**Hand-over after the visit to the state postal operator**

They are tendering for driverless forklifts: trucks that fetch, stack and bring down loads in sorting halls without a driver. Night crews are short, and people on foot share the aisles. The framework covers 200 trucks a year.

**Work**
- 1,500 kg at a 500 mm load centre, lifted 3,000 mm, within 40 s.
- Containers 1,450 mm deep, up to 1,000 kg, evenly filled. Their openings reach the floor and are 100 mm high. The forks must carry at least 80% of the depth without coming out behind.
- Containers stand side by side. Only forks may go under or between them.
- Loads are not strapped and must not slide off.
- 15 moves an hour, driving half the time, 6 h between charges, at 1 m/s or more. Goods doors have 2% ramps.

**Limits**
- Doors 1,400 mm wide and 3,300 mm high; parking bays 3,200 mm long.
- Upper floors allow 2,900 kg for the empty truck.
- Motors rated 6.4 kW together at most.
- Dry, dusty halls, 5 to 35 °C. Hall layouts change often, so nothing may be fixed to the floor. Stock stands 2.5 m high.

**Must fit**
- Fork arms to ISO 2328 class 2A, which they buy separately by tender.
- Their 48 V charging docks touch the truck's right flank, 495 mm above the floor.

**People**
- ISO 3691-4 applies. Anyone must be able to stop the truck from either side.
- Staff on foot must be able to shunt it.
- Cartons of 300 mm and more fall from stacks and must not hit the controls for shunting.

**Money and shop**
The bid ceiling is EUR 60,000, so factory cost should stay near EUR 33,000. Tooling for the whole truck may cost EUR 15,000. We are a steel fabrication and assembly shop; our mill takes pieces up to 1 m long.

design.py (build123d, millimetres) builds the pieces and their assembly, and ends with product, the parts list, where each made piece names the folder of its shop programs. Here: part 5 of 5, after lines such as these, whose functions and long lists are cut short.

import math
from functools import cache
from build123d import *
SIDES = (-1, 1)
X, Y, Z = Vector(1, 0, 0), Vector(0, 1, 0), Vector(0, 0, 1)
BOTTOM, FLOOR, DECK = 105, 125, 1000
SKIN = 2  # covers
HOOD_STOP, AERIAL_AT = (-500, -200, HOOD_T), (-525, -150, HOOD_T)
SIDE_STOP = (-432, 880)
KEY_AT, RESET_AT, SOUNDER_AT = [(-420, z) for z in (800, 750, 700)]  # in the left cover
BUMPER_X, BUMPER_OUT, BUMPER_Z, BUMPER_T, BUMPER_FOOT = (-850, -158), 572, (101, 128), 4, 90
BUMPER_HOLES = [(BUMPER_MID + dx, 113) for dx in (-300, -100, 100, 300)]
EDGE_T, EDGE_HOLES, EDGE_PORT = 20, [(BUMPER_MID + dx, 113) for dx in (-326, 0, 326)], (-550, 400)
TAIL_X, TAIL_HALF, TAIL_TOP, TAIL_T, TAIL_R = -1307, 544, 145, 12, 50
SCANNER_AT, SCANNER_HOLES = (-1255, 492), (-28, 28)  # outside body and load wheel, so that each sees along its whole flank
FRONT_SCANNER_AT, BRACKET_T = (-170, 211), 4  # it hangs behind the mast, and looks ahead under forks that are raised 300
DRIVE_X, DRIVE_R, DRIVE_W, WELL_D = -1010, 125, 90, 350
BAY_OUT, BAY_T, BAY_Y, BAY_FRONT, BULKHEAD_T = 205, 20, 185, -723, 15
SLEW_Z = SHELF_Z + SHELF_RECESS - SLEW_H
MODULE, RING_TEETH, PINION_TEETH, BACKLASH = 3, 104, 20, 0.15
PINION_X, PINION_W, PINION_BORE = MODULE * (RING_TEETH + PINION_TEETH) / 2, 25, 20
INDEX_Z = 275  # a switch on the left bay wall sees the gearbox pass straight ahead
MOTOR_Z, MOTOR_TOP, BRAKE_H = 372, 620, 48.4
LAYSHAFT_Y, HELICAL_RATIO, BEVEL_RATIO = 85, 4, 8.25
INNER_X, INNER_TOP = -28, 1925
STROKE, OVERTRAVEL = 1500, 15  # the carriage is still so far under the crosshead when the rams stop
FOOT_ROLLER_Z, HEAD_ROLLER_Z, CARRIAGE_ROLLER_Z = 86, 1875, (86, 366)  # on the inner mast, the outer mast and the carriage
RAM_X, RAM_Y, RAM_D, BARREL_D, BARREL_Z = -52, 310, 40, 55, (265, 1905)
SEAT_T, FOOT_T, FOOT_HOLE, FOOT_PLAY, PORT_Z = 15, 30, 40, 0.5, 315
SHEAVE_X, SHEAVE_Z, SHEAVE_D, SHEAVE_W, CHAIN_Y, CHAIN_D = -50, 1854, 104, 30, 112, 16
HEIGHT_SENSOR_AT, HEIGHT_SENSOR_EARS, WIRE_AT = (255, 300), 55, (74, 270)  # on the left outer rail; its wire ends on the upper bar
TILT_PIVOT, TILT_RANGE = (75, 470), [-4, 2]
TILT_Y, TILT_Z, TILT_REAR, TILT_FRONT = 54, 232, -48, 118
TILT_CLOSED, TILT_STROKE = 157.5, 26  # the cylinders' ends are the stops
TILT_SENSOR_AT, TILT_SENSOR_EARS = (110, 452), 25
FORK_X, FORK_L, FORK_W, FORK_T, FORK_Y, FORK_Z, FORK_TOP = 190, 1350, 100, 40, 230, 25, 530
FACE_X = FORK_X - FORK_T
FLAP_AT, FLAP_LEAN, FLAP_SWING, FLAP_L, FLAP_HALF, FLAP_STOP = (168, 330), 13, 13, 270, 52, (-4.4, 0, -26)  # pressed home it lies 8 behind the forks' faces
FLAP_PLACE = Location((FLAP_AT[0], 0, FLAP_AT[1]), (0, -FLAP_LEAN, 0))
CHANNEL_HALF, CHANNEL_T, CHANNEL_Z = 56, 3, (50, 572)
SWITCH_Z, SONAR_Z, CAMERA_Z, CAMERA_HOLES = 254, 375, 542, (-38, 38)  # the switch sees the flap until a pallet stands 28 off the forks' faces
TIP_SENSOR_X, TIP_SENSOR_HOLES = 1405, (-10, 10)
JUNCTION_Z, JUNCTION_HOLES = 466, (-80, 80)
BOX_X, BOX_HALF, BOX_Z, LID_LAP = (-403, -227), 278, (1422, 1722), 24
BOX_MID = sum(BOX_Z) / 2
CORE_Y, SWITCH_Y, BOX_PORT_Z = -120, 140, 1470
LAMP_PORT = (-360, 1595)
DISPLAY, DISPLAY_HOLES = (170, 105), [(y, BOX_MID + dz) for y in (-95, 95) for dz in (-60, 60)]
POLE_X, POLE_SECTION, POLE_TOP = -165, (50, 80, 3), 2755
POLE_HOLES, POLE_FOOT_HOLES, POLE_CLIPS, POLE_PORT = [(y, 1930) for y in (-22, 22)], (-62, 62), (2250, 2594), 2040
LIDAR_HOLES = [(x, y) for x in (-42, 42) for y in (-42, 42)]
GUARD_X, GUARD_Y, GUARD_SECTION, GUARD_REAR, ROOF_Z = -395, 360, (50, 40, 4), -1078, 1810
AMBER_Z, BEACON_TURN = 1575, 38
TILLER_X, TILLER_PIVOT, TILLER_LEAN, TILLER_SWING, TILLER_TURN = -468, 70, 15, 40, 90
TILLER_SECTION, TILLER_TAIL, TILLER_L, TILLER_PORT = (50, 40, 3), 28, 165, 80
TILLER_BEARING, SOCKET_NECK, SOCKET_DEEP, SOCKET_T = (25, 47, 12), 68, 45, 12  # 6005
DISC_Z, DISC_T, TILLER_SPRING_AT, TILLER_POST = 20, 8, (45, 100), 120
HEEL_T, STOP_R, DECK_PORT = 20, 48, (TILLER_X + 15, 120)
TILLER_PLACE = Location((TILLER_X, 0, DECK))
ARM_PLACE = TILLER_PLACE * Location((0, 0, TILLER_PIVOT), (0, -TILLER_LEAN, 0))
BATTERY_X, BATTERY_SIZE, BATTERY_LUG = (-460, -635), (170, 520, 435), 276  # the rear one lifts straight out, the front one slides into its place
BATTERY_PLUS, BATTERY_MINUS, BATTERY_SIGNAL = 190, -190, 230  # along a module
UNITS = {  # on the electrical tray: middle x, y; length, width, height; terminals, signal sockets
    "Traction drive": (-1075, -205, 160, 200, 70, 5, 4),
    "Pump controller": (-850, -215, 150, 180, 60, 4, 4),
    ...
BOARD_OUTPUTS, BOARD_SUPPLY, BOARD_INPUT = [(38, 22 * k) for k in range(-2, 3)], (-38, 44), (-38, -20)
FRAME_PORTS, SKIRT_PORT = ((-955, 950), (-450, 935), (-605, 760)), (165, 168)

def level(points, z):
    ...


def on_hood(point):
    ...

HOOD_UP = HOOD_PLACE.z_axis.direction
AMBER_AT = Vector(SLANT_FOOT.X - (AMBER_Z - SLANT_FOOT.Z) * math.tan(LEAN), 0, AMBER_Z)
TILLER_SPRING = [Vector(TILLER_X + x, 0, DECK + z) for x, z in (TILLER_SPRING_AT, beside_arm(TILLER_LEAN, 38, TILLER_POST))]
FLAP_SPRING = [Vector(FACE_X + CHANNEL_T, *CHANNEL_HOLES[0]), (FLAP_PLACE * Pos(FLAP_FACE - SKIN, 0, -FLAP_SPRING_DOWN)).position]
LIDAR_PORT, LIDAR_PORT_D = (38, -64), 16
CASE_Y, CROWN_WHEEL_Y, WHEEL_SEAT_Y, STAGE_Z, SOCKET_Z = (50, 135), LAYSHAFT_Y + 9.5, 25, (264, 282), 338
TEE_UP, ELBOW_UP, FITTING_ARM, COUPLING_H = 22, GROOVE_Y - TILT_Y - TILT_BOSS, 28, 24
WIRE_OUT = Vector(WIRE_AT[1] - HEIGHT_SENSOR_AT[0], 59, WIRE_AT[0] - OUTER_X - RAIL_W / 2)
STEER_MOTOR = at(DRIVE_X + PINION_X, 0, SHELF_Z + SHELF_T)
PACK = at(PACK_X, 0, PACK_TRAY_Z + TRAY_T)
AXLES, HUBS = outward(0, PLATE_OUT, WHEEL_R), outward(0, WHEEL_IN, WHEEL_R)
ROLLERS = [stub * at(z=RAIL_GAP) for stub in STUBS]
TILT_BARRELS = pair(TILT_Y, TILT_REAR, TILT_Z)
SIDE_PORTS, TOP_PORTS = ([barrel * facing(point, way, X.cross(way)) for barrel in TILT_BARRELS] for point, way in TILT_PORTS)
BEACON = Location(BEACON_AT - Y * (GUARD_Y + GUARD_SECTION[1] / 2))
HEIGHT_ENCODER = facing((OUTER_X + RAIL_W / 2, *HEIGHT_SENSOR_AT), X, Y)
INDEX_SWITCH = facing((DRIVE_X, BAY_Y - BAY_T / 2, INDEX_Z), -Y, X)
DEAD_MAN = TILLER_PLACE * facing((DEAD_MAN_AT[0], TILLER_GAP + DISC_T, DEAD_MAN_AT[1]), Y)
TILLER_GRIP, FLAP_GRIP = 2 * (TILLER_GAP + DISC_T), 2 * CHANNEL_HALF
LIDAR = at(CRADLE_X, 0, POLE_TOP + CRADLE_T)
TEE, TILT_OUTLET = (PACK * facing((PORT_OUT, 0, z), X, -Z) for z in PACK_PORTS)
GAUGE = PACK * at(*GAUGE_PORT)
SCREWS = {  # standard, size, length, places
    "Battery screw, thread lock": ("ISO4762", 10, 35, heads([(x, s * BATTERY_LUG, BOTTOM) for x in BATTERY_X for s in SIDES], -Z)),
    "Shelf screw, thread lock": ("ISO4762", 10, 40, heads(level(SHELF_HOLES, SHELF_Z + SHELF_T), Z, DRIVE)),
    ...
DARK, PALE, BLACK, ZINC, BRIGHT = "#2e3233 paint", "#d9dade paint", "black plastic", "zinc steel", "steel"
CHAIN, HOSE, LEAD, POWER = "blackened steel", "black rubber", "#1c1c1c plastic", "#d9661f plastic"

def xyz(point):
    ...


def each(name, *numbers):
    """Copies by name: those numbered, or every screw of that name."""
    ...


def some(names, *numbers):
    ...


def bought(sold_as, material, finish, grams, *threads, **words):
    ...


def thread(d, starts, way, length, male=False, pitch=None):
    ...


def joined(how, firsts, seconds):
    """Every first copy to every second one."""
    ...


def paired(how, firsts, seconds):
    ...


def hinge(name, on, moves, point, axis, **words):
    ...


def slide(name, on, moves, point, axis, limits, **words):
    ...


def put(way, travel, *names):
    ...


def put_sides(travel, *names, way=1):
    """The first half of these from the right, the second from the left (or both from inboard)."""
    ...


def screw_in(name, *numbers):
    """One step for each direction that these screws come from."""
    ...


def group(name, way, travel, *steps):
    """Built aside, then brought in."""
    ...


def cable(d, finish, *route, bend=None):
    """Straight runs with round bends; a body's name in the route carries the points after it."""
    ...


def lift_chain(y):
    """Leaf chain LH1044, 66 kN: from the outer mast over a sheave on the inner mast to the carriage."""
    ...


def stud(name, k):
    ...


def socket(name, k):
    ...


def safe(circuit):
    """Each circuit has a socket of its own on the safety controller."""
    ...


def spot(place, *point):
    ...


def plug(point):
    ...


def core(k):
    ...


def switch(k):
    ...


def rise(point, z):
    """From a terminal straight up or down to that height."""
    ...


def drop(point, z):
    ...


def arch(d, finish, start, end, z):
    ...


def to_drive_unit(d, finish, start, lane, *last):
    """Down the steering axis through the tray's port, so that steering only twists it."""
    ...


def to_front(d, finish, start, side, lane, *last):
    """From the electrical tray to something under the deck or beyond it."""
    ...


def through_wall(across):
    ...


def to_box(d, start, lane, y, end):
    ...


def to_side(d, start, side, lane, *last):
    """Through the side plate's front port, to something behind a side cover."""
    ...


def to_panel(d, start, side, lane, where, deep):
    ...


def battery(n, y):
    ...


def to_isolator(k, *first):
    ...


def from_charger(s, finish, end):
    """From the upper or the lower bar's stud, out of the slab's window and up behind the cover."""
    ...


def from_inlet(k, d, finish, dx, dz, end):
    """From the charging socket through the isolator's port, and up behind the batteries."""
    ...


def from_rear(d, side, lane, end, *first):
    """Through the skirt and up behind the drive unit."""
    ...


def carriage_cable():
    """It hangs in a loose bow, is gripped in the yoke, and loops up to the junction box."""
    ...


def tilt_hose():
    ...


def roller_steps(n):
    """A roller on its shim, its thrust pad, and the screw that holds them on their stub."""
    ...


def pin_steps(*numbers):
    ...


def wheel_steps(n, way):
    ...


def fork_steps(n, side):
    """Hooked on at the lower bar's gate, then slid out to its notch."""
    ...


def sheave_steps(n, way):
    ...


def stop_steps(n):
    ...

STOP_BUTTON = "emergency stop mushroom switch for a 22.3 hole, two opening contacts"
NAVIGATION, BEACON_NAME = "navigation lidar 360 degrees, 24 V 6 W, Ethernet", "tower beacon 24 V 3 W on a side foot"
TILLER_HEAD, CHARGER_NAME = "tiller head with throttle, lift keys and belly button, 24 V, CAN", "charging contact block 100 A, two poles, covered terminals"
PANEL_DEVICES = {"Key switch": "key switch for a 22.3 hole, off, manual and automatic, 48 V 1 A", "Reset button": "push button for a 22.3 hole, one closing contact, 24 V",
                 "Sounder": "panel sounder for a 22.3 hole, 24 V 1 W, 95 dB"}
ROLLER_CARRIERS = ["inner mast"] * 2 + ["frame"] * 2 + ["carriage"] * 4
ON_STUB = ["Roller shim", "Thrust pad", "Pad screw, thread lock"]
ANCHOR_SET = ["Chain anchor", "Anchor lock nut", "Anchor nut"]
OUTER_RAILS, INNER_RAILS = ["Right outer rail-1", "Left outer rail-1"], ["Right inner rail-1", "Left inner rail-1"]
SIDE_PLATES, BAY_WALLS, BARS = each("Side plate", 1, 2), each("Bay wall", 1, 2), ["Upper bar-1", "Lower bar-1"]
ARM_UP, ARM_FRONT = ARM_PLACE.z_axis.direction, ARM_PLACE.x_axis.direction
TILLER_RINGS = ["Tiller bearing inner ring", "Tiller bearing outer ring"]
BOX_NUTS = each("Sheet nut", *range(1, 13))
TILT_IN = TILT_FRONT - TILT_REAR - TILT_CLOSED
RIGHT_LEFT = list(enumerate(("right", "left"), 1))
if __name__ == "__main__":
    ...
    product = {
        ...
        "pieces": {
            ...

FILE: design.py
            "Pump controller": bought("pump motor controller 48 V 150 A, CAN", "aluminium 6061-T6", "aluminium", 1700),
            "Steering drive": bought("servo drive 48 V 12 A, 30 A peak, CAN, safe torque off", "aluminium 6061-T6", "aluminium", 650),
            "Converter": bought("isolated DC converter 48 V to 24 V 15 A, fused, remote on and off", "aluminium 6061-T6", "aluminium", 750),
            "Safety relay": bought("modular safety controller 24 V, sixteen two-channel inputs, speed monitor, safe CAN, relay and transistor outputs", "PC", "#e0b81c plastic", 1100),
            "Main contactor": bought("contactor 48 V 200 A, 24 V coil, mirror contact", "PA6-GF30", BLACK, 560),
            "Main fuse": bought("fuse 200 A 80 V in a covered holder", "PA6-GF30", BLACK, 180),
            "Battery isolator": bought("lockable rotary battery isolator switch 80 V 250 A", "PA6-GF30", BLACK, 620),
            "Charging socket": bought("touch-proof battery charging socket 80 V 100 A with pilot contact", "PA6-GF30", BLACK, 480),
            "Precharge relay": bought("precharge relay 48 V with 10 ohm 50 W resistor, 24 V coil", "PA6-GF30", BLACK, 180),
            "CAN hub": bought("CAN distribution box, six M12 sockets, 24 V", "PA6", BLACK, 190),
            "Steering index switch": bought("flat inductive safety switch, 6 mm range, 24 V", "PA6", BLACK, 15),
            "Dead-man switch": bought("inductive safety switch M8, 2 mm range, 24 V, two channels", "brass", "nickel", 14, thread(8, [(0, 0, 0)], -Z, DISC_T - 0.5, True, 1)),
            "Charge contactor": bought("contactor 48 V 100 A, 24 V coil", "PA6-GF30", BLACK, 430),
            "Branch fuses": bought("covered fuse block 80 V with fuses of 100 A, 15 A and 30 A", "PA6-GF30", BLACK, 260),
            **{name: bought(sold_as, "zinc", "nickel", 70, thread(22, [(0, 0, -13)], Z, 12.5, True, 1.5)) for name, sold_as in PANEL_DEVICES.items()},
            **{f"{name} nut": bought(sold_as, "PA6", "grey plastic", 4, thread(22, [(0, 0, 0)], Z, 6, pitch=1.5)) for name, sold_as in PANEL_DEVICES.items()},
            "Core controller": bought("navigation controller 24 V 30 W, CAN, Ethernet, Wi-Fi on an outside aerial", "aluminium 6061-T6", "#2a2d31 paint", 1300),
            "Ethernet switch": bought("Ethernet switch 24 V 5 W, with power over Ethernet", "aluminium 6061-T6", "aluminium", 480),
            "Display": bought("7 inch touch display 24 V 6 W", "PC", "#101214 plastic", 600, thread(4, [(0, y, z - BOX_MID) for y, z in DISPLAY_HOLES], X, 10)),

            "Lidar base": bought(NAVIGATION, "aluminium 6061-T6", "#1c1d1f paint", 900, thread(5, level(LIDAR_HOLES, 0), Z, 12)),
            "Lidar window": bought(NAVIGATION, "PC", "#101214 plastic", 100),
            "Safety scanner": bought("safety laser scanner 270 degrees, 3 m field, 24 V 4 W", "PC", "#1c1d1f plastic", 670, thread(5, [(x, 0, 0) for x in SCANNER_HOLES], Z, 12)),
            "Front scanner": bought("safety laser scanner 270 degrees, 5 m field, 24 V 6 W", "PC", "#1c1d1f plastic", 800, thread(5, [(x, 0, 0) for x in SCANNER_HOLES], Z, 12)),
            "Side safety edge": bought("contact safety edge 20 x 24, 692 long, 24 V", "rubber EPDM", "black rubber", 360),
            "Rear safety edge": bought("contact safety edge 30 x 24, formed, 24 V", "rubber EPDM", "black rubber", 1200),
            "Emergency stop body": bought(STOP_BUTTON, "PA6", "#e0b81c plastic", 14, thread(22, [(0, 0, -13)], Z, 12.5, True, 1.5)),
            "Emergency stop head": bought(STOP_BUTTON, "PA6", "#c8281e plastic", 14),
            "Emergency stop nut": bought(STOP_BUTTON, "PA6", "grey plastic", 4, thread(22, [(0, 0, 0)], Z, 6, pitch=1.5)),
            "Emergency stop contacts": bought(STOP_BUTTON, "PA6", "grey plastic", 28),
            "Beacon foot": bought(BEACON_NAME, "ABS", "#c9cacc plastic", 160),
            "Beacon lens": bought(BEACON_NAME, "PC", "#eeeeea plastic", 140),
            "Amber lamp": bought("amber LED marker lamp 24 V 2 W", "PC", "#f59a2a plastic", 90),
            "Aerial": bought("Wi-Fi stub aerial, M12 stud", "ABS", BLACK, 30, thread(12, [(0, 0, 0)], -Z, 14, True, 1)),
            "Aerial nut": bought("Wi-Fi stub aerial, M12 stud", "brass", "nickel", 4, thread(12, [(0, 0, 0)], Z, 4, pitch=1)),
            "Charging block": bought(CHARGER_NAME, "PA6-GF30", "#34324a plastic", 330),
            "Charging bar": bought(CHARGER_NAME, "copper", "nickel", 110),
            "Tiller head": bought(TILLER_HEAD, "PA6-GF30", BLACK, 1500, thread(6, [(0, -TILLER_SECTION[1] / 2 + 3, TILLER_L - 20)], Y, TILLER_SECTION[1] - 6)),
            "Belly button": bought(TILLER_HEAD, "PA6", "#b8352a plastic", 90),
            "Flap switch": bought("inductive proximity switch M18, 15 mm range, 24 V", "brass", "nickel", 55, thread(18, [(0, 0, 0)], -Z, 35, True, 1)),
            "Ultrasonic sensor": bought("ultrasonic sensor M18, 24 V", "brass", "nickel", 55, thread(18, [(0, 0, 0)], -Z, 35, True, 1)),
            "Pallet camera": bought("3D pallet camera 24 V 8 W, Ethernet", "aluminium 6061-T6", "#1c1d1f paint", 260, thread(4, [(0, y, 0) for y in CAMERA_HOLES], -X, 10)),
            "Fork tip sensor": bought("photoelectric sensor 24 V, 300 mm range", "PC", BLACK, 15),
            "Junction box": bought("Ethernet I/O box with switch, eight M12 ports, 24 V", "PA6", BLACK, 260),
            "Inclinometer": bought("inclinometer 24 V, 4 to 20 mA", "aluminium 6061-T6", BLACK, 110),
            "Height encoder": bought("draw-wire absolute safety encoder 3.5 m, 24 V, safe CAN", "aluminium 6061-T6", "#1c1d1f paint", 750),
        },
        "bodies": {
            "frame": ["Floor plate-1"],
            "drive unit": ["Gearbox housing-1", "Traction motor stator-1", "Brake body-1", "Absolute encoder-1", "Ring gear-1", "Slewing bearing inner ring-1",
                           *each("Gearbox screw, thread lock"), *each("Motor screw, thread lock"), *each("Brake screw, thread lock"), *each("Encoder screw", 1, 2)],
            "drive wheel": ["Gearbox output shaft-1", "Drive wheel centre-1", "Drive tyre-1", *each("Wheel screw, thread lock")],
            "layshaft": ["Gearbox layshaft-1"],
            "rotor": ["Gearbox input shaft-1", "Traction motor rotor-1", "Brake disc-1"],
            "pinion": ["Steering motor shaft-1", "Pinion-1", "Pinion washer-1", *each("Pinion screw, thread lock")],
            **{f"{side} wheel": [*some(["Wheel hub", "Tyre band", "Load tyre", "Wheel seal", "Hub cap O-ring", "Hub cap"], n), *each("Wheel bearing outer ring", 2 * n - 1, 2 * n), *each("Cap screw", 3 * n - 2, 3 * n - 1, 3 * n)] for n, side in RIGHT_LEFT},
            "inner mast": [*INNER_RAILS, "Crosshead-1", *some(["Guide strip", "Inner tie", "Sheave lug", "Sheave stub", "Lift cylinder ram", "Sheave bearing inner ring", "Roller stub", "Mast roller inner ring"], 1, 2),
                           *some(ON_STUB, 1, 2, 9, 10), *each("Crosshead washer", 1, 2, 3, 4), *some(["Crosshead screw, thread lock", "Ram screw, thread lock"])],
            "carriage": [*some(["Carriage cheek", "Tilt lug"], 1, 2), "Chain yoke-1", "Carriage tie-1", "Cable gland-3", *each("Tilt bush", 1, 2, 3, 4),
                         *some(["Roller stub", "Mast roller inner ring", *ON_STUB], 5, 6, 7, 8), *some(ANCHOR_SET, 3, 4)],
            "fork carrier": [*BARS, *some(["Backrest hoop", "Backrest rail", "Sensor channel", "Flap spring", "Flap switch", "Ultrasonic sensor", "Pallet camera", "Junction box", "Inclinometer", "Draw wire post"], 1),
                             *some(["Carriage post", "Tilt rib", "Tilt pin", "Tilt circlip", "Fork", "Fork latch", "Fork tip sensor", "Flap pin", "Flap clip"], 1, 2),
                             *some(["Pivot lug", "Backrest shim"], 1, 2, 3, 4), *each("Tilt bush", 5, 6), *each("Backrest slat", 1, 2, 3, 4, 5), *each("Fork cable clip", *range(1, 7)),
                             *some(["Backrest screw, thread lock", "Channel screw, thread lock", "Camera screw, thread lock", "Junction screw", "Inclinometer screw", "Tip sensor screw", "Clip screw, thread lock"])],
            **{f"{side} tilt barrel": [f"Tilt cylinder barrel-{n}", f"Hose coupling-{n + 1}", fitting, *some(["Tilt pin", "Tilt circlip"], n + 2)] for (n, side), fitting in zip(RIGHT_LEFT, ("Port plug-1", "Hose elbow-1"))},
            **{f"{side} tilt rod": [f"Tilt cylinder rod-{n}", *some(["Tilt pin", "Tilt circlip"], n + 4)] for n, side in RIGHT_LEFT},
            **{f"roller {n}": [f"Mast roller outer ring-{n}"] for n in range(1, 9)},
            **{f"{side} sheave": some(["Sheave", "Sheave bearing outer ring", "Sheave circlip"], n) for n, side in RIGHT_LEFT},
            "flap": ["Pallet flap-1", "Spring seat nut-1"],
            "tiller column": ["Tiller column-1", "Tiller disc-1", "Column circlip-1", "Tiller spring-1", "Dead-man switch-1", *some(["Tiller cheek", "Tiller bearing inner ring"], 1, 2),
                              *some(["Tiller pin", "Tiller clip"], 1, 2, 3, 4), *each("Tiller stop screw, thread lock", 1)],
            "tiller arm": ["Tiller arm-1", "Tiller heel-1", "Tiller grommet-1", "Spring post-1", "Spring post nut-1", "Tiller head-1", "Belly button-1", *each("Tiller head screw")],
        },
        # All welds are MAG, made in jigs before the coat; on mast and carriage they are fillets of 6 mm throat, except
        #   roller stubs: a fillet of 4 mm leg round the flange, and an 8 mm groove weld at the back, ground flush for the thrust pads (23 MPa under the rated load)
        #   sheave stubs: the same groove weld besides their fillet
        #   rail heads, guide strips and sheave lugs: welded right through, and the first two dressed flush; inner ties and tiller heel: butt welds
        "joins": [  # beads, and the bevels ground on plates, are left out
            *joined("weld", SIDE_PLATES, ["Floor plate-1", "Front wall-1", "Deck-1", "Top frame-1", "Bulkhead-1", "Mast beam-1"]),
            *joined("weld", BAY_WALLS, ["Floor plate-1", "Bulkhead-1"]),
            *joined("weld", ["Floor plate-1"], ["Bulkhead-1", "Front wall-1", "Skirt-1"]),
            *paired("weld", ["Deck-1", "Rear bumper-1"], ["Front wall-1", "Skirt-1"]),
            *paired("weld", SIDE_PLATES + each("Leg end", 1, 2), each("Leg box", 1, 2, 1, 2)),
            *paired("weld", SIDE_PLATES + each("Leg end", 1, 2), each("Fender", 1, 2, 1, 2)),
            *joined("weld", OUTER_RAILS, ["Anchor beam-1", *each("Outer tie", 1, 2)]),
            *paired("weld", OUTER_RAILS * 4, some(["Mast foot", "Cylinder seat", "Rail head", "Band block"], 1, 2)),
            *paired("weld", each("Rail head", 1, 2), each("Cylinder collar", 1, 2)),
            *paired("weld", each("Mast foot", 1, 2), each("Cylinder seat", 1, 2)),
            *joined("weld", ["Mast crown-1"], each("Cylinder collar", 1, 2)),
            *joined("weld", INNER_RAILS, each("Inner tie", 1, 2)),
            *joined("weld", ["Crosshead-1"], each("Sheave lug", 1, 2)),
            *paired("weld", INNER_RAILS + each("Sheave lug", 1, 2), some(["Guide strip", "Sheave stub"], 1, 2)),
            *paired("weld", INNER_RAILS + each("Rail head", 1, 2) + each("Carriage cheek", 1, 2, 1, 2), each("Roller stub", *range(1, 9))),
            *joined("weld", ["Chain yoke-1", "Carriage tie-1"], each("Carriage cheek", 1, 2)),
            *joined("weld", ["Chain yoke-1"], each("Tilt lug", 1, 2)),
            *joined("weld", BARS, some(["Carriage post", "Tilt rib"], 1, 2)),
            *joined("weld", BARS[:1], each("Pivot lug", 1, 2, 3, 4)),
            *joined("weld", ["Backrest hoop-1", "Backrest rail-1"], each("Backrest slat", 1, 2, 3, 4, 5)),
            *paired("weld", ["Backrest hoop-1", "Lidar pole-1", "Lidar pole-1", "Tiller column-1"], ["Backrest rail-1", "Pole foot-1", "Lidar cradle-1", "Tiller disc-1"]),
            *paired("weld", each("Guard post", 1, 2), each("Guard foot", 1, 2)),
            *joined("weld", each("Guard post", 1, 2), each("Roof bar", *range(1, 7))),
            *joined("weld", ["Tiller disc-1"], each("Tiller cheek", 1, 2)),
            ["Tiller arm-1", "Tiller heel-1", "weld"],
            *paired("press", some(["Tyre band", "Wheel seal", "Sheave bearing outer ring", "Tube plug"], 1, 2), some(["Wheel hub", "Wheel hub", "Sheave", "Guard post"], 1, 2)),
            *paired("press", each("Tilt bush", *range(1, 7)), some(["Carriage cheek", "Tilt lug", "Tilt rib"], 1, 2)),  # wrapped bushes are sold oversize, and are drawn as fitted
            *paired("press", each("Wheel bearing outer ring", 1, 2, 3, 4), each("Wheel hub", 1, 1, 2, 2)),
            *joined("press", ["Tiller socket-1"], each("Tiller bearing outer ring", 1, 2)),
            *joined("press", ["Tiller column-1"], each("Tiller bearing inner ring", 1, 2)),
            ["Spring seat nut-1", "Pallet flap-1", "press"],  # these nuts are clinched: the sheet flows into their undercut
            *joined("press", ["Charging block-1"], each("Charging bar", 1, 2)),  # sold as one
            ["Oil tank-1", "Pump and valve block-1", "press"],  # sold as one, on an O-ring under a band clamp
            *joined("press", ["Box carrier-1"], each("Carrier nut", 1, 2, 3, 4)),
            *joined("press", ["Equipment box-1"], BOX_NUTS),
            *paired("snap", some(["Cradle grommet", "Tiller grommet", "Deck grommet", "Tray grommet", "Wall grommet", "Inlet grommet"], 1),
                    some(["Lidar cradle", "Tiller arm", "Deck", "Electrical tray", "Front wall", "Equipment box"], 1)),
            *paired("snap", each("Plate grommet", 1, 2, 3, 4), each("Side plate", 1, 1, 2, 2)),
            *joined("snap", ["Lidar pole-1"], each("Pole grommet", 1, 2)),
            *paired("snap", ["Flush pull-1", *some(["Box grommet", "Skirt grommet"], 1, 2)], ["Right cover-1", *each("Equipment box", 1, 1), *each("Skirt", 1, 1)]),
        ],
        "joints": [
            hinge("steering", "frame", "drive unit", (DRIVE_X, 0, SLEW_Z), Z, range=[-90, 90]),
            hinge("steering pinion", "frame", "pinion", STEER_MOTOR.position, Z),
            hinge("traction", "drive unit", "drive wheel", (DRIVE_X, 0, DRIVE_R), Y),
            hinge("layshaft", "drive unit", "layshaft", (DRIVE_X, LAYSHAFT_Y, STAGE_Z[0]), Z),
            hinge("traction rotor", "drive unit", "rotor", (DRIVE_X, 0, MOTOR_Z), Z),
            *[hinge(f"{side} wheel", "frame", f"{side} wheel", HUBS[n - 1].position, Y) for n, side in RIGHT_LEFT],
            slide("lift", "frame", "inner mast", (INNER_X, 0, INNER_TOP), Z, [0, STROKE]),
            slide("carriage", "inner mast", "carriage", (INNER_X, 0, CARRIAGE_ROLLER_Z[1]), Z, [0, STROKE]),
            hinge("tilt", "carriage", "fork carrier", (TILT_PIVOT[0], 0, TILT_PIVOT[1]), Y, range=TILT_RANGE, after={"lift": 100}),  # the controller tilts only with the forks off the floor
            *[hinge(f"{side} tilt barrel", "carriage", f"{side} tilt barrel", TILT_BARRELS[n - 1].position, Y) for n, side in RIGHT_LEFT],
            *[slide(f"{side} tilt rod", f"{side} tilt barrel", f"{side} tilt rod", (TILT_FRONT, SIDES[n - 1] * TILT_Y, TILT_Z), X, [-TILT_IN, TILT_STROKE - TILT_IN]) for n, side in RIGHT_LEFT],
            *[hinge(f"roller {n}", body, f"roller {n}", ROLLERS[n - 1].position, Y) for n, body in enumerate(ROLLER_CARRIERS, 1)],
            *[hinge(f"{side} sheave", "inner mast", f"{side} sheave", ROLLERS[n + 7].position, Y) for n, side in RIGHT_LEFT],
            hinge("pallet flap", "fork carrier", "flap", FLAP_PLACE.position, Y, range=[0, FLAP_SWING]),
            hinge("tiller turn", "frame", "tiller column", TILLER_PLACE.position, Z, range=[-TILLER_TURN, TILLER_TURN], holds_by="hand"),
            hinge("tiller swing", "tiller column", "tiller arm", ARM_PLACE.position, -Y, range=[0, TILLER_SWING]),
        ],
        "stops": [
            *[{"joint": "lift", "at": end, "between": ["Lift cylinder ram-1", "Lift cylinder barrel-1"]} for end in (0, STROKE)],
            *[{"joint": "pallet flap", "at": end, "between": ["Pallet flap-1", "Flap pin-2"]} for end in (0, FLAP_SWING)],
            *[{"joint": "tiller turn", "at": end, "between": each("Tiller stop screw, thread lock", 1, n)} for n, end in ((2, TILLER_TURN), (3, -TILLER_TURN))],
            {"joint": "tiller swing", "at": 0, "between": ["Tiller arm-1", "Tiller pin-2"]},
            {"joint": "tiller swing", "at": TILLER_SWING, "between": ["Tiller arm-1", "Tiller pin-3"]},
        ],
        "loops": [{"between": [f"{side} tilt rod", "fork carrier"], "at": [TILT_FRONT, SIDES[n - 1] * TILT_Y, TILT_Z], "axis": [0, 1, 0]} for n, side in RIGHT_LEFT],
        "couples": [
            {"follows": "steering pinion", "drive": "steering", "ratio": -RING_TEETH / PINION_TEETH, "between": ["Pinion-1", "Ring gear-1"]},
            {"follows": "layshaft", "drive": "traction", "ratio": -BEVEL_RATIO, "between": ["Gearbox layshaft-1", "Gearbox output shaft-1"], "unit": True},
            {"follows": "traction rotor", "drive": "layshaft", "ratio": -HELICAL_RATIO, "between": ["Gearbox input shaft-1", "Gearbox layshaft-1"], "unit": True},
            {"follows": "carriage", "drive": "lift", "ratio": 1, "cable": True},
        ],
        "rolls": {"along": [1, 0, 0], "wheels": [["traction", "Drive tyre-1"], ["right wheel", "Load tyre-1"], ["left wheel", "Load tyre-2"]], "driven_by": "traction"},
        "springs": [
            {"copy": "Flap spring-1", "from": ["fork carrier", xyz(FLAP_SPRING[0])], "to": ["flap", xyz(FLAP_SPRING[1])]},
            {"copy": "Tiller spring-1", "from": ["tiller column", xyz(TILLER_SPRING[0])], "to": ["tiller arm", xyz(TILLER_SPRING[1])]},
        ],
        "drives": [
            {"joint": "traction", "by": ["Traction motor stator-1", "Traction motor rotor-1"], "rated": 295, "peak": 700, "speed": 545, "brake": True},
            {"joint": "steering", "by": ["Steering motor-1", "Steering motor shaft-1"], "rated": 285, "peak": 600, "speed": 65},
            {"joint": "lift", "by": ["Lift cylinder barrel-1", "Lift cylinder ram-1"], "rated": 40000, "peak": 45000, "speed": 50, "brake": True},  # both rams, at 160 and 180 bar; its brake is the check valve
            {"joint": "tilt", "by": ["Tilt cylinder barrel-1", "Tilt cylinder rod-1"], "rated": 14900, "peak": 16800, "speed": 2, "brake": True},  # both rams, 238 under the pivot; the forks' weight returns them; its brake is the load-holding valve
        ],
        "tools": [{"on": "Fork-1", "at": [FORK_X + 500, -FORK_Y, FORK_Z + FORK_T], "payload_kg": 1500}],  # both forks share it
        "carries": [{"on": each("Fork", 1, 2), "newtons": 14700}],
        # Supply rails
        #   48 V, 200 A: two 24 V batteries in series, isolator (handle outside), main fuse, main contactor; two wires, no chassis return; 35 mm2
        #   48 V branches, each behind its fuse: charging 100 A, converter and precharge 15 A (ahead of the main contactor), steering 30 A
        #   24 V, 15 A: the converter, which the key switch turns on; for controller, sensors, safety controller and lamps
        #   24 V safe, 6 A: the safety controller's contacts; it feeds the driver board, so a stop drops contactor, brake and valves
        # Loads
        #   traction motor: traction drive, three phases of 16 mm2 and the resolver; its brake: board output 1; the encoder on the brake: the safety controller
        #   steering motor: steering drive, one power and one encoder cable; the index switch checks that encoder at each pass through straight ahead
        #   pump motor: pump controller, two cores of 25 mm2; main contactor's coil: board output 2; lowering and tilt coils: outputs 3 to 5
        #   precharge relay: fills the drives' capacitors for a second before the main contactor closes; the mirror contact tells of a welded contactor
        #   charging bars (the upper is plus): dead until the truck has docked and the safety controller closes the charge contactor
        #   charging socket: on the batteries' side of that contactor, behind the same fuse, so that a hand charger wakes a flat truck; its pilot contact bars driving
        #   stop buttons, safety edges, scanners, dead-man switch, mode key and reset button: a two-channel input each; the sounder warns of starting and of muted fields
        #   CAN: core controller, hub (batteries, tiller head, tiller encoder), pump controller, traction drive, steering drive, safety controller
        #   lidar and the carrier's junction box (camera, ultrasonic sensor, flap switch, tip sensors, inclinometer): the Ethernet switch, data and power in one cable
        #   display, lamps, beacon and aerial: the core controller
        # Limits that the safety controller keeps
        #   1.2 m/s body first; forks first 1 m/s with the forks at 300, where the front scanner's field, set to 4 m, ends 2.3 m past the tips and the laden truck stops in 1.25 m; else 0.3 m/s
        #   by the tiller 0.3 m/s, only while it is held down, and with the scanners on: it is for shunting, by someone who walks beside the truck
        #   laden on slopes the forks point uphill; lifting stops over 155 bar (overload), and lowering when the pressure falls to that of the bare inner mast (slack chains)
        # Chains and hoses are drawn as round cables, and cables end on their sockets without plugs or lugs
        "cables": [
            *[lift_chain(s * CHAIN_Y) for s in SIDES],
            cable(1.5, BRIGHT, spot(HEIGHT_ENCODER, WIRE_OUT), "fork carrier", (*WIRE_AT, TILT_PIVOT[1] - 3)),  # draw wire
            # hoses, 225 bar: 1/4 inch to the lift rams, 3/16 inch thermoplastic to the tilt rams
            *[cable(13, HOSE, spot(TEE, 0, s * FITTING_ARM, TEE_UP), spot(TEE, 0, s * 75, TEE_UP), (-300, s * 75, 540), (-235, s * 170, PORT_Z), (-215, s * RAM_Y, PORT_Z),
                    (RAM_X - BARREL_D / 2 - 38, s * RAM_Y, PORT_Z)) for s in SIDES],
            tilt_hose(),
            cable(10, HOSE, "left tilt barrel", *rise(spot(TOP_PORTS[1], 0, 0, COUPLING_H), 348), "right tilt barrel", *drop(spot(TOP_PORTS[0], 0, 0, COUPLING_H), 348), bend=TILT_Y),
            # 48 V
            arch(12, POWER, battery(0, BATTERY_MINUS), battery(1, BATTERY_PLUS), 612),  # series link
            to_isolator(0, *rise(battery(0, BATTERY_PLUS), 612), (-600, 270, 612), (-650, 290, 700)),
            to_isolator(1, *rise(stud("Main fuse", 1), 1000), (-735, 290, 975), (-700, 290, 800)),
            cable(12, LEAD, *rise(battery(1, BATTERY_MINUS), 620), (-731, 300, 660), (-731, 300, 1000), *drop(stud("Traction drive", 1), 1000)),
            arch(12, POWER, stud("Main fuse", 0), stud("Main contactor", 1), 1005),
            arch(12, POWER, stud("Main contactor", 0), stud("Traction drive", 0), 1010),
            *[arch(10, finish, stud("Traction drive", k), stud("Pump controller", k), 985) for k, finish in enumerate((POWER, LEAD))],
            *[to_front(10, finish, stud("Pump controller", k + 2), -1, k, *drop(spot(PACK, x, -215, 159), 950)) for k, x, finish in ((0, -18, POWER), (1, 18, LEAD))],
            *[arch(9, POWER, start, stud("Branch fuses", k), 985) for start, k in ((stud("Main fuse", 0), 0), (stud("Main fuse", 0), 2), (stud("Main contactor", 0), 4))],
            arch(9, POWER, stud("Branch fuses", 1), stud("Charge contactor", 0), 995),
            arch(5, POWER, stud("Branch fuses", 3), stud("Precharge relay", 1), 990), arch(5, POWER, stud("Precharge relay", 0), stud("Main contactor", 0), 980),
            arch(5, POWER, stud("Branch fuses", 5), stud("Steering drive", 0), 990), arch(5, LEAD, stud("Traction drive", 1), stud("Steering drive", 1), 975),
            arch(5, POWER, stud("Branch fuses", 3), stud("Converter", 0), 980), arch(5, LEAD, stud("Traction drive", 1), stud("Converter", 1), 968),
            from_charger(1, POWER, stud("Charge contactor", 1)), from_charger(-1, LEAD, stud("Traction drive", 1)),
            from_inlet(0, 9, POWER, -11, 0, stud("Charge contactor", 0)), from_inlet(1, 9, LEAD, 11, 0, stud("Traction drive", 1)), from_inlet(2, 4, LEAD, -8, 12, safe("charging plug")),
            # drive unit and steering motor
            *[to_drive_unit(9, POWER, stud("Traction drive", k + 3), (-14, 12 * k - 6), *drop(Vector(DRIVE_X - 85, 20 * k, 605), 730)) for k in (-1, 0, 1)],
            to_drive_unit(6, LEAD, socket("Traction drive", 0), (-8, 20), *drop(Vector(DRIVE_X - 72, 28, 605), 720)),
            to_drive_unit(6, LEAD, safe("speed"), (4, 12), (DRIVE_X, 70, 750), (DRIVE_X, 70, 686), (DRIVE_X, 32, 686)),
            to_drive_unit(5, LEAD, plug(BOARD_OUTPUTS[0]), (4, -16), (DRIVE_X, -95, 730), (DRIVE_X, -95, 650), (DRIVE_X, -64, 650)),
            *[cable(d, LEAD, *rise(start, 970), (DRIVE_X + 20, y, 970), (DRIVE_X + 20, y, 820), (-745, y, 690), (-745, y, 579), (DRIVE_X + PINION_X + 44, y, 579))
              for d, y, start in ((8, 7, stud("Steering drive", 3)), (6, -7, socket("Steering drive", 0)))],
            cable(4, LEAD, spot(INDEX_SWITCH, -18, 0, 4), (-1214, BAY_Y - 14, INDEX_Z), (-1214, 150, 450), (-1188, 110, 550), (-1188, 110, 1000), *drop(safe("steering index"), 1000)),
            # 24 V and the stop circuit
            arch(6, LEAD, stud("Converter", 2), safe("24 V in"), 990), arch(6, LEAD, safe("24 V safe"), plug(BOARD_SUPPLY), 1000), arch(6, LEAD, safe("board inputs"), plug(BOARD_INPUT), 992),
            arch(4, LEAD, plug(BOARD_OUTPUTS[1]), socket("Main contactor", 0), 985),
            *[arch(4, LEAD, safe(circuit), socket(name, k), 980) for circuit, name, k in (("charge contactor", "Charge contactor", 0), ("precharge", "Precharge relay", 0), ("mirror contact", "Main contactor", 1),
                                                                                          ("traction off", "Traction drive", 1), ("steering off", "Steering drive", 1), ("pump off", "Pump controller", 1))],
            *[to_front(5, LEAD, plug(BOARD_OUTPUTS[k + 3]), 1, k + 9, *drop(spot(PACK, 40 * k, 0, 192), 880)) for k in (-1, 0, 1)],
            to_front(4, LEAD, socket("Pump controller", 0), -1, 11, (-480, -200, 890), *drop(spot(GAUGE, 0, 0, 50), 890)),
            to_panel(4, socket("Converter", 0), 1, 0, (KEY_AT[0] - 4, KEY_AT[1]), 40),
            *[to_panel(4, safe(circuit), 1, lane, where, 40) for circuit, lane, where in (("mode", 1, (KEY_AT[0] + 4, KEY_AT[1])), ("reset", 2, RESET_AT), ("sounder", 3, SOUNDER_AT))],
            *[to_panel(5, safe(f"{side} stop"), s, 4, SIDE_STOP, 47) for s, (n, side) in zip(SIDES, RIGHT_LEFT)],
            cable(5, LEAD, *rise(on_hood(Vector(HOOD_STOP) - Z * 47), 985), *drop(safe("hood stop"), 985)),
            *[to_side(4, safe(f"{side} edge"), s, 5, (-460, s * 372, 880), (-460, s * 372, 300), *rise(Vector(EDGE_PORT[0], s * EDGE_PORT[1], 170), 97), (EDGE_PORT[0], s * 490, 97),
                      (BUMPER_HOLES[1][0], s * 540, BUMPER_HOLES[1][1]), (BUMPER_HOLES[1][0], s * BUMPER_OUT, BUMPER_HOLES[1][1])) for s, (n, side) in zip(SIDES, RIGHT_LEFT)],
            *[from_rear(6, s, 4, safe(f"{side} scanner"), (SCANNER_AT[0] - 20, s * (SCANNER_AT[1] - 40), SKIRT_PORT[1])) for s, (n, side) in zip(SIDES, RIGHT_LEFT)],
            from_rear(4, 1, -5, safe("rear edge"), (TAIL_X, 120, TAIL_TOP + 3), (TAIL_X + 18, 120, TAIL_TOP + 3)),
            to_front(6, LEAD, safe("front scanner"), -1, 6, *through_wall(-24), (-290, -110, 560), (-290, 0, 195), (FRONT_SCANNER_AT[0] - 40, 0, 195)),
            to_front(5, LEAD, safe("fork height"), -1, 7, *through_wall(25), (-270, 0, 600), (-160, 250, 380), (-110, 346, 350), (50, 346, 330), (50, HEIGHT_SENSOR_AT[0] + 24, 330)),
            to_front(4, LEAD, safe("dead man"), 1, 6, (DECK_PORT[0] + 3, DECK_PORT[1], 950), (DECK_PORT[0] + 3, DECK_PORT[1], 1045), (TILLER_X + 5, 175, 1035), (TILLER_X - 15, 175, 1100),
                     "tiller column", spot(DEAD_MAN, 0, 0, 55), spot(DEAD_MAN, 0, 0, 25)),
            # CAN
            *[arch(5, LEAD, start, end, 974) for start, end in ((socket("CAN hub", 0), socket("Pump controller", 2)), (socket("Pump controller", 3), socket("Traction drive", 2)),
                                                                (socket("Traction drive", 3), socket("Steering drive", 2)), (socket("Steering drive", 3), safe("CAN")))],
            *[cable(5, LEAD, *rise(battery(n, BATTERY_SIGNAL), 604), (x, y, 604), (-725, y, 640), (-725, y, 985), *drop(socket("CAN hub", n + 1), 985)) for n, x, y in ((0, -590, 312), (1, -660, -288))],
            to_front(5, LEAD, socket("CAN hub", 3), -1, 10, (TILLER_X, -200, DECK - SOCKET_DEEP - 18), (TILLER_X, -32, DECK - SOCKET_DEEP - 18)),
            to_front(5, LEAD, socket("CAN hub", 4), 1, 7, (DECK_PORT[0] - 2, DECK_PORT[1], 950), (DECK_PORT[0] - 2, DECK_PORT[1], 1060), (TILLER_X + 13, 195, 1045), (TILLER_X - 12, 195, 1130),
                     "tiller arm", *[spot(ARM_PLACE, 0, y, z) for y, z in ((75, TILLER_PORT), (0, TILLER_PORT), (0, TILLER_L - 34))]),
            # from the body to the box, and on the mast
            to_box(10, stud("Converter", 3), 2, -12, core(9)), to_box(6, socket("CAN hub", 5), 3, 2, core(8)), to_box(4, on_hood(Vector(AERIAL_AT) - Z * 14), 8, 12, core(7)),
            arch(6, LEAD, core(4), switch(1), 1505), arch(5, LEAD, core(3), switch(3), 1498),
            cable(6, LEAD, *rise(core(2), 1500), (-340, -40, 1500), (-340, -40, BOX_MID), (BOX_X[0] - SKIN + 30, -40, BOX_MID)),
            cable(7, LEAD, *rise(LIDAR.position + Vector(*LIDAR_PORT, 30), 2720), (-131, -52, 2700), (-128, -10, 2670), (-135.5, 0, 2630), (-135.5, 0, 2160), (-114, 0, 2100), (-114, 0, POLE_PORT), (POLE_X, 0, POLE_PORT),
                  (POLE_X, 0, BOX_PORT_Z), (-280, 0, BOX_PORT_Z), *drop(switch(2), BOX_PORT_Z)),
            *[cable(4, LEAD, *rise(core(n - 1), 1510), (-330, s * 230, 1510), (LAMP_PORT[0], s * 240, LAMP_PORT[1]), (LAMP_PORT[0], s * 392, LAMP_PORT[1]),
                    (AMBER_AT.X + 27, s * 392, AMBER_Z + 8)) for s, (n, side) in zip(SIDES, RIGHT_LEFT)],
            cable(4, LEAD, (AMBER_AT.X - 11, -392, AMBER_Z + 46), (AMBER_AT.X - 15, -394, AMBER_Z + 80), BEACON.position + Vector(62, -25, -40), BEACON.position + Vector(48, -25, -10)),
            # on the carriage
            carriage_cable(),
            cable(5, LEAD, "fork carrier", (82, 20, JUNCTION_Z + 28), (82, 20, CAMERA_Z), (FACE_X - 42, 20, CAMERA_Z)),
            cable(4, LEAD, "fork carrier", (92, 70, TILT_SENSOR_AT[1]), (92, TILT_SENSOR_AT[0] - 20, TILT_SENSOR_AT[1])),
            *[cable(d, LEAD, "fork carrier", (92, y, JUNCTION_Z - 28), (92, y, z), (FACE_X + CHANNEL_T - 35, y, z)) for d, y, z in ((5, -4, SONAR_Z), (4, 4, SWITCH_Z))],
            *[cable(4, LEAD, "fork carrier", (100, s * 14, JUNCTION_Z - 28), (100, s * 14, 80), (100, s * 80, 60), (100, s * 80, 170), (100, s * 125, 170), (100, s * 125, 37),
                    (170, s * 177, 37), (TIP_SENSOR_X - 18, s * 177, 37)) for s in SIDES],  # a loop behind the lower bar lets a fork move to another notch
        ],
        "order": [
            # the chassis is welded
            {"put": ["Floor plate-1"]},
            put(Z, 20, *BAY_WALLS), put(Z, 260, "Bulkhead-1"), *put_sides(150, *SIDE_PLATES),
            put(X, 450, "Front wall-1"), put(X, 120, "Mast beam-1"), put(-X, 200, "Skirt-1"), put(-X, 130, "Rear bumper-1"), put(Z, 250, "Top frame-1"), put(Z, 120, "Deck-1"),
            *put_sides(120, *each("Leg box", 1, 2)), *put_sides(120, *each("Leg end", 1, 2)), *put_sides(120, *each("Fender", 1, 2)),
            # ballast, and the drive unit, which is built on its shelf and lowered in
            {"put": ["Steering index switch-1"], "path": [[0, -20, 0], [0, 0, 800]]},
            {"put": each("Index switch screw, thread lock"), "path": [[0, -30, 0], [0, 0, 800]]},
            *[put(Z, 1000, *each("Counterweight slab", k, k + 3)) for k in (1, 2, 3)],
            *[{"put": [name], "path": [[70, 0, 0], [0, s * 150, 0]]} for name, s in zip([*each("Counterweight slab", 7, 8), "Charger slab-1", "Counterweight slab-9"], SIDES * 2)],
            *put_sides(10, *each("Counterweight washer", *range(1, 9))), *put_sides(265, *each("Counterweight bolt", *range(1, 9))),
            *put_sides(42, *each("Counterweight washer", *range(9, 17)), way=-1), *put_sides(38, *each("Counterweight nut", *range(1, 9)), way=-1),
            {"group": "drive unit", "steps": [
                {"put": ["Gearbox housing-1", "Gearbox output shaft-1", "Gearbox layshaft-1", "Gearbox input shaft-1"]},
                put(Z, 70, "Ring gear-1"), put(Z, 45, "Slewing bearing inner ring-1", "Slewing bearing outer ring-1"), *screw_in("Gearbox screw, thread lock"),
                put(Z, 20, "Drive shelf-1"), *screw_in("Slewing ring screw, thread lock"),
                put(Z, 60, "Traction motor stator-1", "Traction motor rotor-1"), *screw_in("Motor screw, thread lock"),
                put(Z, 80, "Brake body-1", "Brake disc-1"), *screw_in("Brake screw, thread lock"), put(Z, 80, "Absolute encoder-1"), *screw_in("Encoder screw", 1, 2),
                put(-Y, 220, "Drive wheel centre-1", "Drive tyre-1"), *screw_in("Wheel screw, thread lock"),
                *group("steering motor", Z, 100, {"put": ["Steering motor-1", "Steering motor shaft-1"]}, put(-Z, 30, "Pinion-1"), put(-Z, 5, "Pinion washer-1"), *screw_in("Pinion screw, thread lock")),
                *screw_in("Steering motor screw, thread lock")]},
            put(Z, 1100, "@drive unit"), *screw_in("Shelf screw, thread lock"),
            # the tiller's column
            *group("tiller socket", Z, 100, {"put": ["Tiller socket-1"]}, put(Z, 15, *some(TILLER_RINGS, 1)), put(-Z, 15, *some(TILLER_RINGS, 2))), *screw_in("Socket screw, thread lock"),
            *screw_in("Tiller stop screw, thread lock", 2, 3), put(Z, 15, "Deck grommet-1"),
            *group("tiller column", Z, 100, {"put": ["Tiller column-1"]}, put(Z, 10, "Tiller disc-1"), put(Z, 20, *each("Tiller cheek", 1, 2)), *screw_in("Tiller stop screw, thread lock", 1)),
            *[{"put": names, "path": [[0, 0, -40], [-200, 0, 0], [0, 0, 300]]} for names in (["Column circlip-1"], ["Absolute encoder-2"], each("Encoder screw", 3, 4))],
            put(Z, 280, "Dash cover-1"), *screw_in("Dash screw, thread lock"),
            # hydraulics, electrics and, last, the batteries
            put(X, 15, "Wall grommet-1"),
            {"group": "power pack", "steps": [
                {"put": ["Pump tray-1"]},
                *group("pump", Z, 200, {"put": ["Pump and valve block-1", "Oil tank-1"]}, put(-Y, 20, "Pump motor-1"), *screw_in("Pump motor screw, thread lock"),
                       put(X, 14, "Hose tee-1", "Hose coupling-1"), put(Z, 60, "Pressure sensor-1")),
                *screw_in("Pack screw, thread lock")]},
            {"put": ["@power pack"], "path": [[-193, 0, 0], [0, 0, 480]]},
            {"put": each("Tray shim", 5, 6, 7, 8), "path": [[0, 0, 40], [-170, 0, 0], [0, 0, 400]]}, *screw_in("Tray screw, thread lock", 5, 6, 7, 8),
            *group("electrics", Z, 250, {"put": ["Electrical tray-1"]}, put(Z, 12, "Tray grommet-1"), put(Z, 70, *some(UNITS, 1)), *screw_in("Unit screw"),
                   put(Z, 10, *each("Board standoff", *range(1, 7))), put(Z, 60, "Driver board-1"), *screw_in("Board screw")),
            put(Z, 200, *each("Tray shim", 1, 2, 3, 4)), *screw_in("Tray screw, thread lock", 1, 2, 3, 4),
            *put_sides(25, *each("Plate grommet", 1, 2, 3, 4)), put(Y, 20, "Battery isolator-1"), *screw_in("Isolator screw, thread lock"),
            put(Y, 20, "Charging socket-1"), *screw_in("Charging socket screw, thread lock"),
            put(-Y, 10, *each("Charger standoff", 1, 2)), put(-Y, 40, "Charging block-1", *each("Charging bar", 1, 2)), *screw_in("Charger screw"),
            {"put": ["Battery-1"], "path": [[BATTERY_X[1] - BATTERY_X[0], 0, 0], [0, 0, 1000]]}, put(Z, 1000, "Battery-2"), *screw_in("Battery screw, thread lock"),
            # the tiller's arm leans over the batteries' shaft, and is unpinned to change them
            *group("tiller arm", ARM_UP, 100, {"put": ["Tiller arm-1"]}, put(-ARM_UP, 25, "Tiller heel-1"), put(Y, 8, "Tiller grommet-1"),
                   put(ARM_UP, 55, "Spring post nut-1"), put(ARM_FRONT, 14, "Spring post-1"),
                   put(ARM_UP, 40, "Tiller head-1", "Belly button-1"), *screw_in("Tiller head screw")),
            put(-Y, 65, *each("Tiller pin", 1, 2, 3, 4)), put(Z, 15, *each("Tiller clip", 1, 2, 3, 4)), put(Y, 60, "Tiller spring-1"), put(Y, 10, "Dead-man switch-1"),
            # the mast is built lying down, then hoisted in
            *group("mast", X, 300,
                   {"put": OUTER_RAILS[:1]}, put(-X, 20, *each("Outer tie", 1, 2), "Anchor beam-1"), put(Y, 20, OUTER_RAILS[1]), put(Z, 20, *each("Rail head", 1, 2)), *put_sides(20, *each("Roller stub", 3, 4), way=-1),
                   *[step for name in ("Mast foot", "Cylinder seat", "Cylinder collar", "Band block") for step in put_sides(40, *each(name, 1, 2))], put(-X, 160, "Mast crown-1"),
                   *group("front scanner", -X, 20, {"put": ["Scanner bracket-1"]}, put(-Z, 10, "Front scanner-1"), *screw_in("Front scanner screw, nylon patch")), *screw_in("Bracket screw, thread lock"),
                   put(-X, 20, "Harness saddle-1"), *screw_in("Harness screw, thread lock"), put(X, 20, "Height encoder-1"), *screw_in("Height encoder screw, thread lock"),
                   *roller_steps(3), *roller_steps(4),
                   *group("inner mast", -Z, 1900,
                          {"put": INNER_RAILS[:1]}, put(-X, 20, *each("Inner tie", 1, 2)), put(Y, 20, INNER_RAILS[1]),
                          *put_sides(20, *each("Guide strip", 1, 2)), *put_sides(20, *each("Roller stub", 1, 2)), *roller_steps(1), *roller_steps(2)),
                   put(-X, 20, *each("Wear plug", 1, 2)), put(-X, 15, *each("Wear plug nut", 1, 2)),

                   *group("carriage", Z, 1950,
                          {"put": ["Chain yoke-1"]}, put(Z, 20, *each("Tilt lug", 1, 2)), put(-Y, 20, "Carriage cheek-1"), put(X, 40, "Carriage tie-1"), put(Y, 20, "Carriage cheek-2"),
                          *put_sides(20, *each("Roller stub", 5, 7, 6, 8)), *put_sides(25, *each("Tilt bush", 1, 3, 2, 4)), *[step for n in (5, 6, 7, 8) for step in roller_steps(n)],
                          put(Z, 300, "Cable gland-3"), put(Z, 70, *each("Anchor lock nut", 3, 4)),
                          *group("right tilt cylinder", X, 200, {"put": some(["Tilt cylinder barrel", "Tilt cylinder rod"], 1)}, put(Y, 14, "Port plug-1"), put(Z, 14, "Hose coupling-2")),
                          *group("left tilt cylinder", X, 200, {"put": some(["Tilt cylinder barrel", "Tilt cylinder rod"], 2)}, put(Y, 14, "Hose elbow-1"), put(Z, 14, "Hose coupling-3")),
                          *pin_steps(3, 4), put(Z, 90, *each("Chain anchor", 3, 4)), put(-Z, 50, *each("Anchor nut", 3, 4)),
                          *group("fork carrier", X, 80,
                                 {"put": BARS[:1]}, *put_sides(20, *each("Carriage post", 1, 2)), put(X, 60, BARS[1]), put(-X, 50, *each("Tilt rib", 1, 2), *each("Pivot lug", 1, 2, 3, 4)),
                                 *put_sides(25, *each("Tilt bush", 5, 6)), put(-X, 40, "Junction box-1", "Inclinometer-1", "Draw wire post-1"), *screw_in("Junction screw"), *screw_in("Inclinometer screw")),
                          *pin_steps(1, 2), *pin_steps(5, 6)),
                   put(Z, 1750, *some(["Lift cylinder barrel", "Lift cylinder ram"], 1, 2)), put(X, 27, *each("Barrel set screw, thread lock", 1, 2)), put(-X, 20, *each("Hose burst valve", 1, 2)),
                   *put_sides(60, *each("Cylinder band", 1, 2)), *screw_in("Band screw, thread lock"),
                   put(Z, 10, *each("Crosshead washer", 1, 2, 3, 4)),
                   *group("crosshead", Z, 200,
                          {"put": ["Crosshead-1"]}, put(-Z, 20, *each("Sheave lug", 1, 2)), *put_sides(35, *each("Sheave stub", 1, 2)), *sheave_steps(1, -Y), *sheave_steps(2, Y)),
                   *screw_in("Crosshead screw, thread lock"), *screw_in("Ram screw, thread lock"),
                   put(Z, 70, *each("Anchor lock nut", 1, 2)), put(Z, 90, *each("Chain anchor", 1, 2)), put(-Z, 30, *each("Anchor nut", 1, 2)), put(Z, 12, *each("Cable gland", 1, 2))),
            *put_sides(100, *each("Stub axle", 1, 2)), *screw_in("Axle screw, thread lock"),
            put(X, 10, *each("Mast washer", 1, 2, 3, 4)), put(X, 42, *each("Mast screw, thread lock", 1, 2, 3, 4)),
            *wheel_steps(1, -Y), *wheel_steps(2, Y), *screw_in("Cap screw"),
            # backrest, forks and their sensors
            *group("backrest", X, 60, {"put": ["Backrest hoop-1"]}, put(X, 50, "Backrest rail-1"), put(X, 50, *each("Backrest slat", 1, 2, 3, 4, 5))),
            put(X, 60, *each("Backrest shim", 1, 2, 3, 4)), *screw_in("Backrest screw, thread lock"), *fork_steps(1, -1), *fork_steps(2, 1),
            *put_sides(20, *each("Fork tip sensor", 1, 2), way=-1), *screw_in("Tip sensor screw"),
            *put_sides(10, *each("Fork cable clip", *range(1, 7)), way=-1), *screw_in("Clip screw, thread lock"),
            *group("sensor channel", X, 80, {"put": ["Sensor channel-1"]}, put(-X, 20, "Pallet camera-1"), *screw_in("Camera screw, thread lock"), put(X, 70, "Flap switch-1", "Ultrasonic sensor-1")),
            *screw_in("Channel screw, thread lock"), put(X, 70, "Flap spring-1"),
            *group("flap", X, 80, {"put": ["Pallet flap-1"]}, put(-FLAP_PLACE.x_axis.direction, 40, "Spring seat nut-1")),
            {"put": each("Flap pin", 1, 2), "path": [[0, -FLAP_GRIP - 5, 0], [100, 0, 0]]}, put(X, 30, *each("Flap clip", 1, 2)),
            # lidar pole and equipment box
            *group("pole", -X, 120, {"put": ["Lidar pole-1"]}, put(-Z, 20, "Pole foot-1"), put(Z, 20, "Lidar cradle-1"), put(Z, 8, "Cradle grommet-1"),
                   put(-X, 8, "Pole grommet-1"), put(X, 8, "Pole grommet-2"),
                   put(Z, 100, "Lidar base-1", "Lidar window-1"), *screw_in("Lidar screw, thread lock"), put(X, 20, *each("Cable saddle", 1, 2)), *screw_in("Saddle screw")),
            *screw_in("Pole foot screw, thread lock"), put(-X, 70, *each("Pole screw, thread lock")),
            *group("carrier", -X, 150, {"put": ["Box carrier-1"]}, put(X, 5, *each("Carrier nut", 1, 2, 3, 4))), *screw_in("Carrier screw, thread lock"), put(-X, 10, *each("Box standoff", 1, 2, 3, 4)),
            *group("box", -X, 20, {"put": ["Equipment box-1"]}, put(X, 5, *BOX_NUTS[:8]), *put_sides(5, *BOX_NUTS[8:], way=-1)), *screw_in("Box screw, thread lock"),
            put(-X, 200, "Core controller-1", "Ethernet switch-1"), *screw_in("Controller screw"), *put_sides(8, *each("Box grommet", 1, 2)), put(Z, 8, "Inlet grommet-1"),
            *group("lid", -X, 60, {"put": ["Box lid-1"]}, put(X, 40, "Display-1"), *screw_in("Display screw")), *screw_in("Lid screw"),
            # covers, bumpers and scanners
            *group("right cover", -Y, 120, {"put": ["Right cover-1"]}, *stop_steps(1), put(-Y, 20, "Flush pull-1")),
            *group("left cover", Y, 120, {"put": ["Left cover-1"]}, *stop_steps(2), put(Y, 45, *some(PANEL_DEVICES, 1)), put(-Y, 42, *[f"{name} nut-1" for name in PANEL_DEVICES])),
            put(-X, 170, "Rear cover-1"), *screw_in("Cover screw, thread lock"), put(HOOD_UP, 130, *each("Hood bar", 1, 2, 3)),
            *group("hood", HOOD_UP, 150, {"put": ["Hood-1"]}, put(HOOD_UP, 10, "Armrest-1"), put(-HOOD_UP, 20, *each("Armrest screw", 1, 2)),
                   put(HOOD_UP, 20, "Aerial-1"), put(-HOOD_UP, 12, "Aerial nut-1"), *stop_steps(3)),
            put(HOOD_UP, 8, *each("Hood sleeve", *range(1, 7))), *screw_in("Hood screw"),
            *put_sides(20, *each("Side bumper", 1, 2)), *screw_in("Bumper screw, thread lock"), *put_sides(20, *each("Side safety edge", 1, 2)),
            put(-X, 12, *each("Skirt grommet", 1, 2)), put(-X, 130, *each("Safety scanner", 1, 2)), *screw_in("Scanner screw"),
            put(Z, 12, *each("Scanner guard pillar", 1, 2)), {"put": ["Right scanner guard-1", "Left scanner guard-1"], "path": [[-8, 0, 0], [0, 0, 120]]}, *screw_in("Scanner guard screw, thread lock"),
            put(-Z, 30, "Rear safety edge-1"), *screw_in("Edge screw"),
            # overhead guard
            *group("guard", Z, 1000,
                   {"put": ["Guard post-1"]}, put(Y, 20, *each("Roof bar", *range(1, 7))), put(Y, 20, "Guard post-2"), put(-Z, 20, *each("Guard foot", 1, 2)), put(-X, 20, *each("Tube plug", 1, 2)),
                   *put_sides(20, *each("Amber lamp", 1, 2)), put(-Y, 20, "Beacon foot-1", "Beacon lens-1"), *screw_in("Lamp screw")),
            *[{"put": [f"Guard screw, thread lock-{n}"], "path": [[0, 0, 40], [math.copysign(45, place.position.X - GUARD_X), 0, 0], [0, math.copysign(300, place.position.Y), 0]]}
              for n, place in enumerate(SCREWS["Guard screw, thread lock"][3], 1)],
        ],
        "show": [
            {"move": {"traction": 275}, "seconds": 1.2},
            {"move": {"lift": 150, "pallet flap": FLAP_SWING}, "seconds": 0.6},
            {"move": {"tilt": TILT_RANGE[0]}, "seconds": 0.6},
            {"move": {"lift": STROKE}, "seconds": 1.8},
            {"move": {"tilt": 0}, "seconds": 0.5},
            {"move": {"lift": 0, "pallet flap": 0, "traction": 0}, "seconds": 1.6},
            {"move": {"steering": 70, "tiller turn": 30, "tiller swing": 25}, "seconds": 1},
        ],
        "spec": {"grams": 2300000, "volts": 48, "watts": 6400, "run_hours": 6},
    }
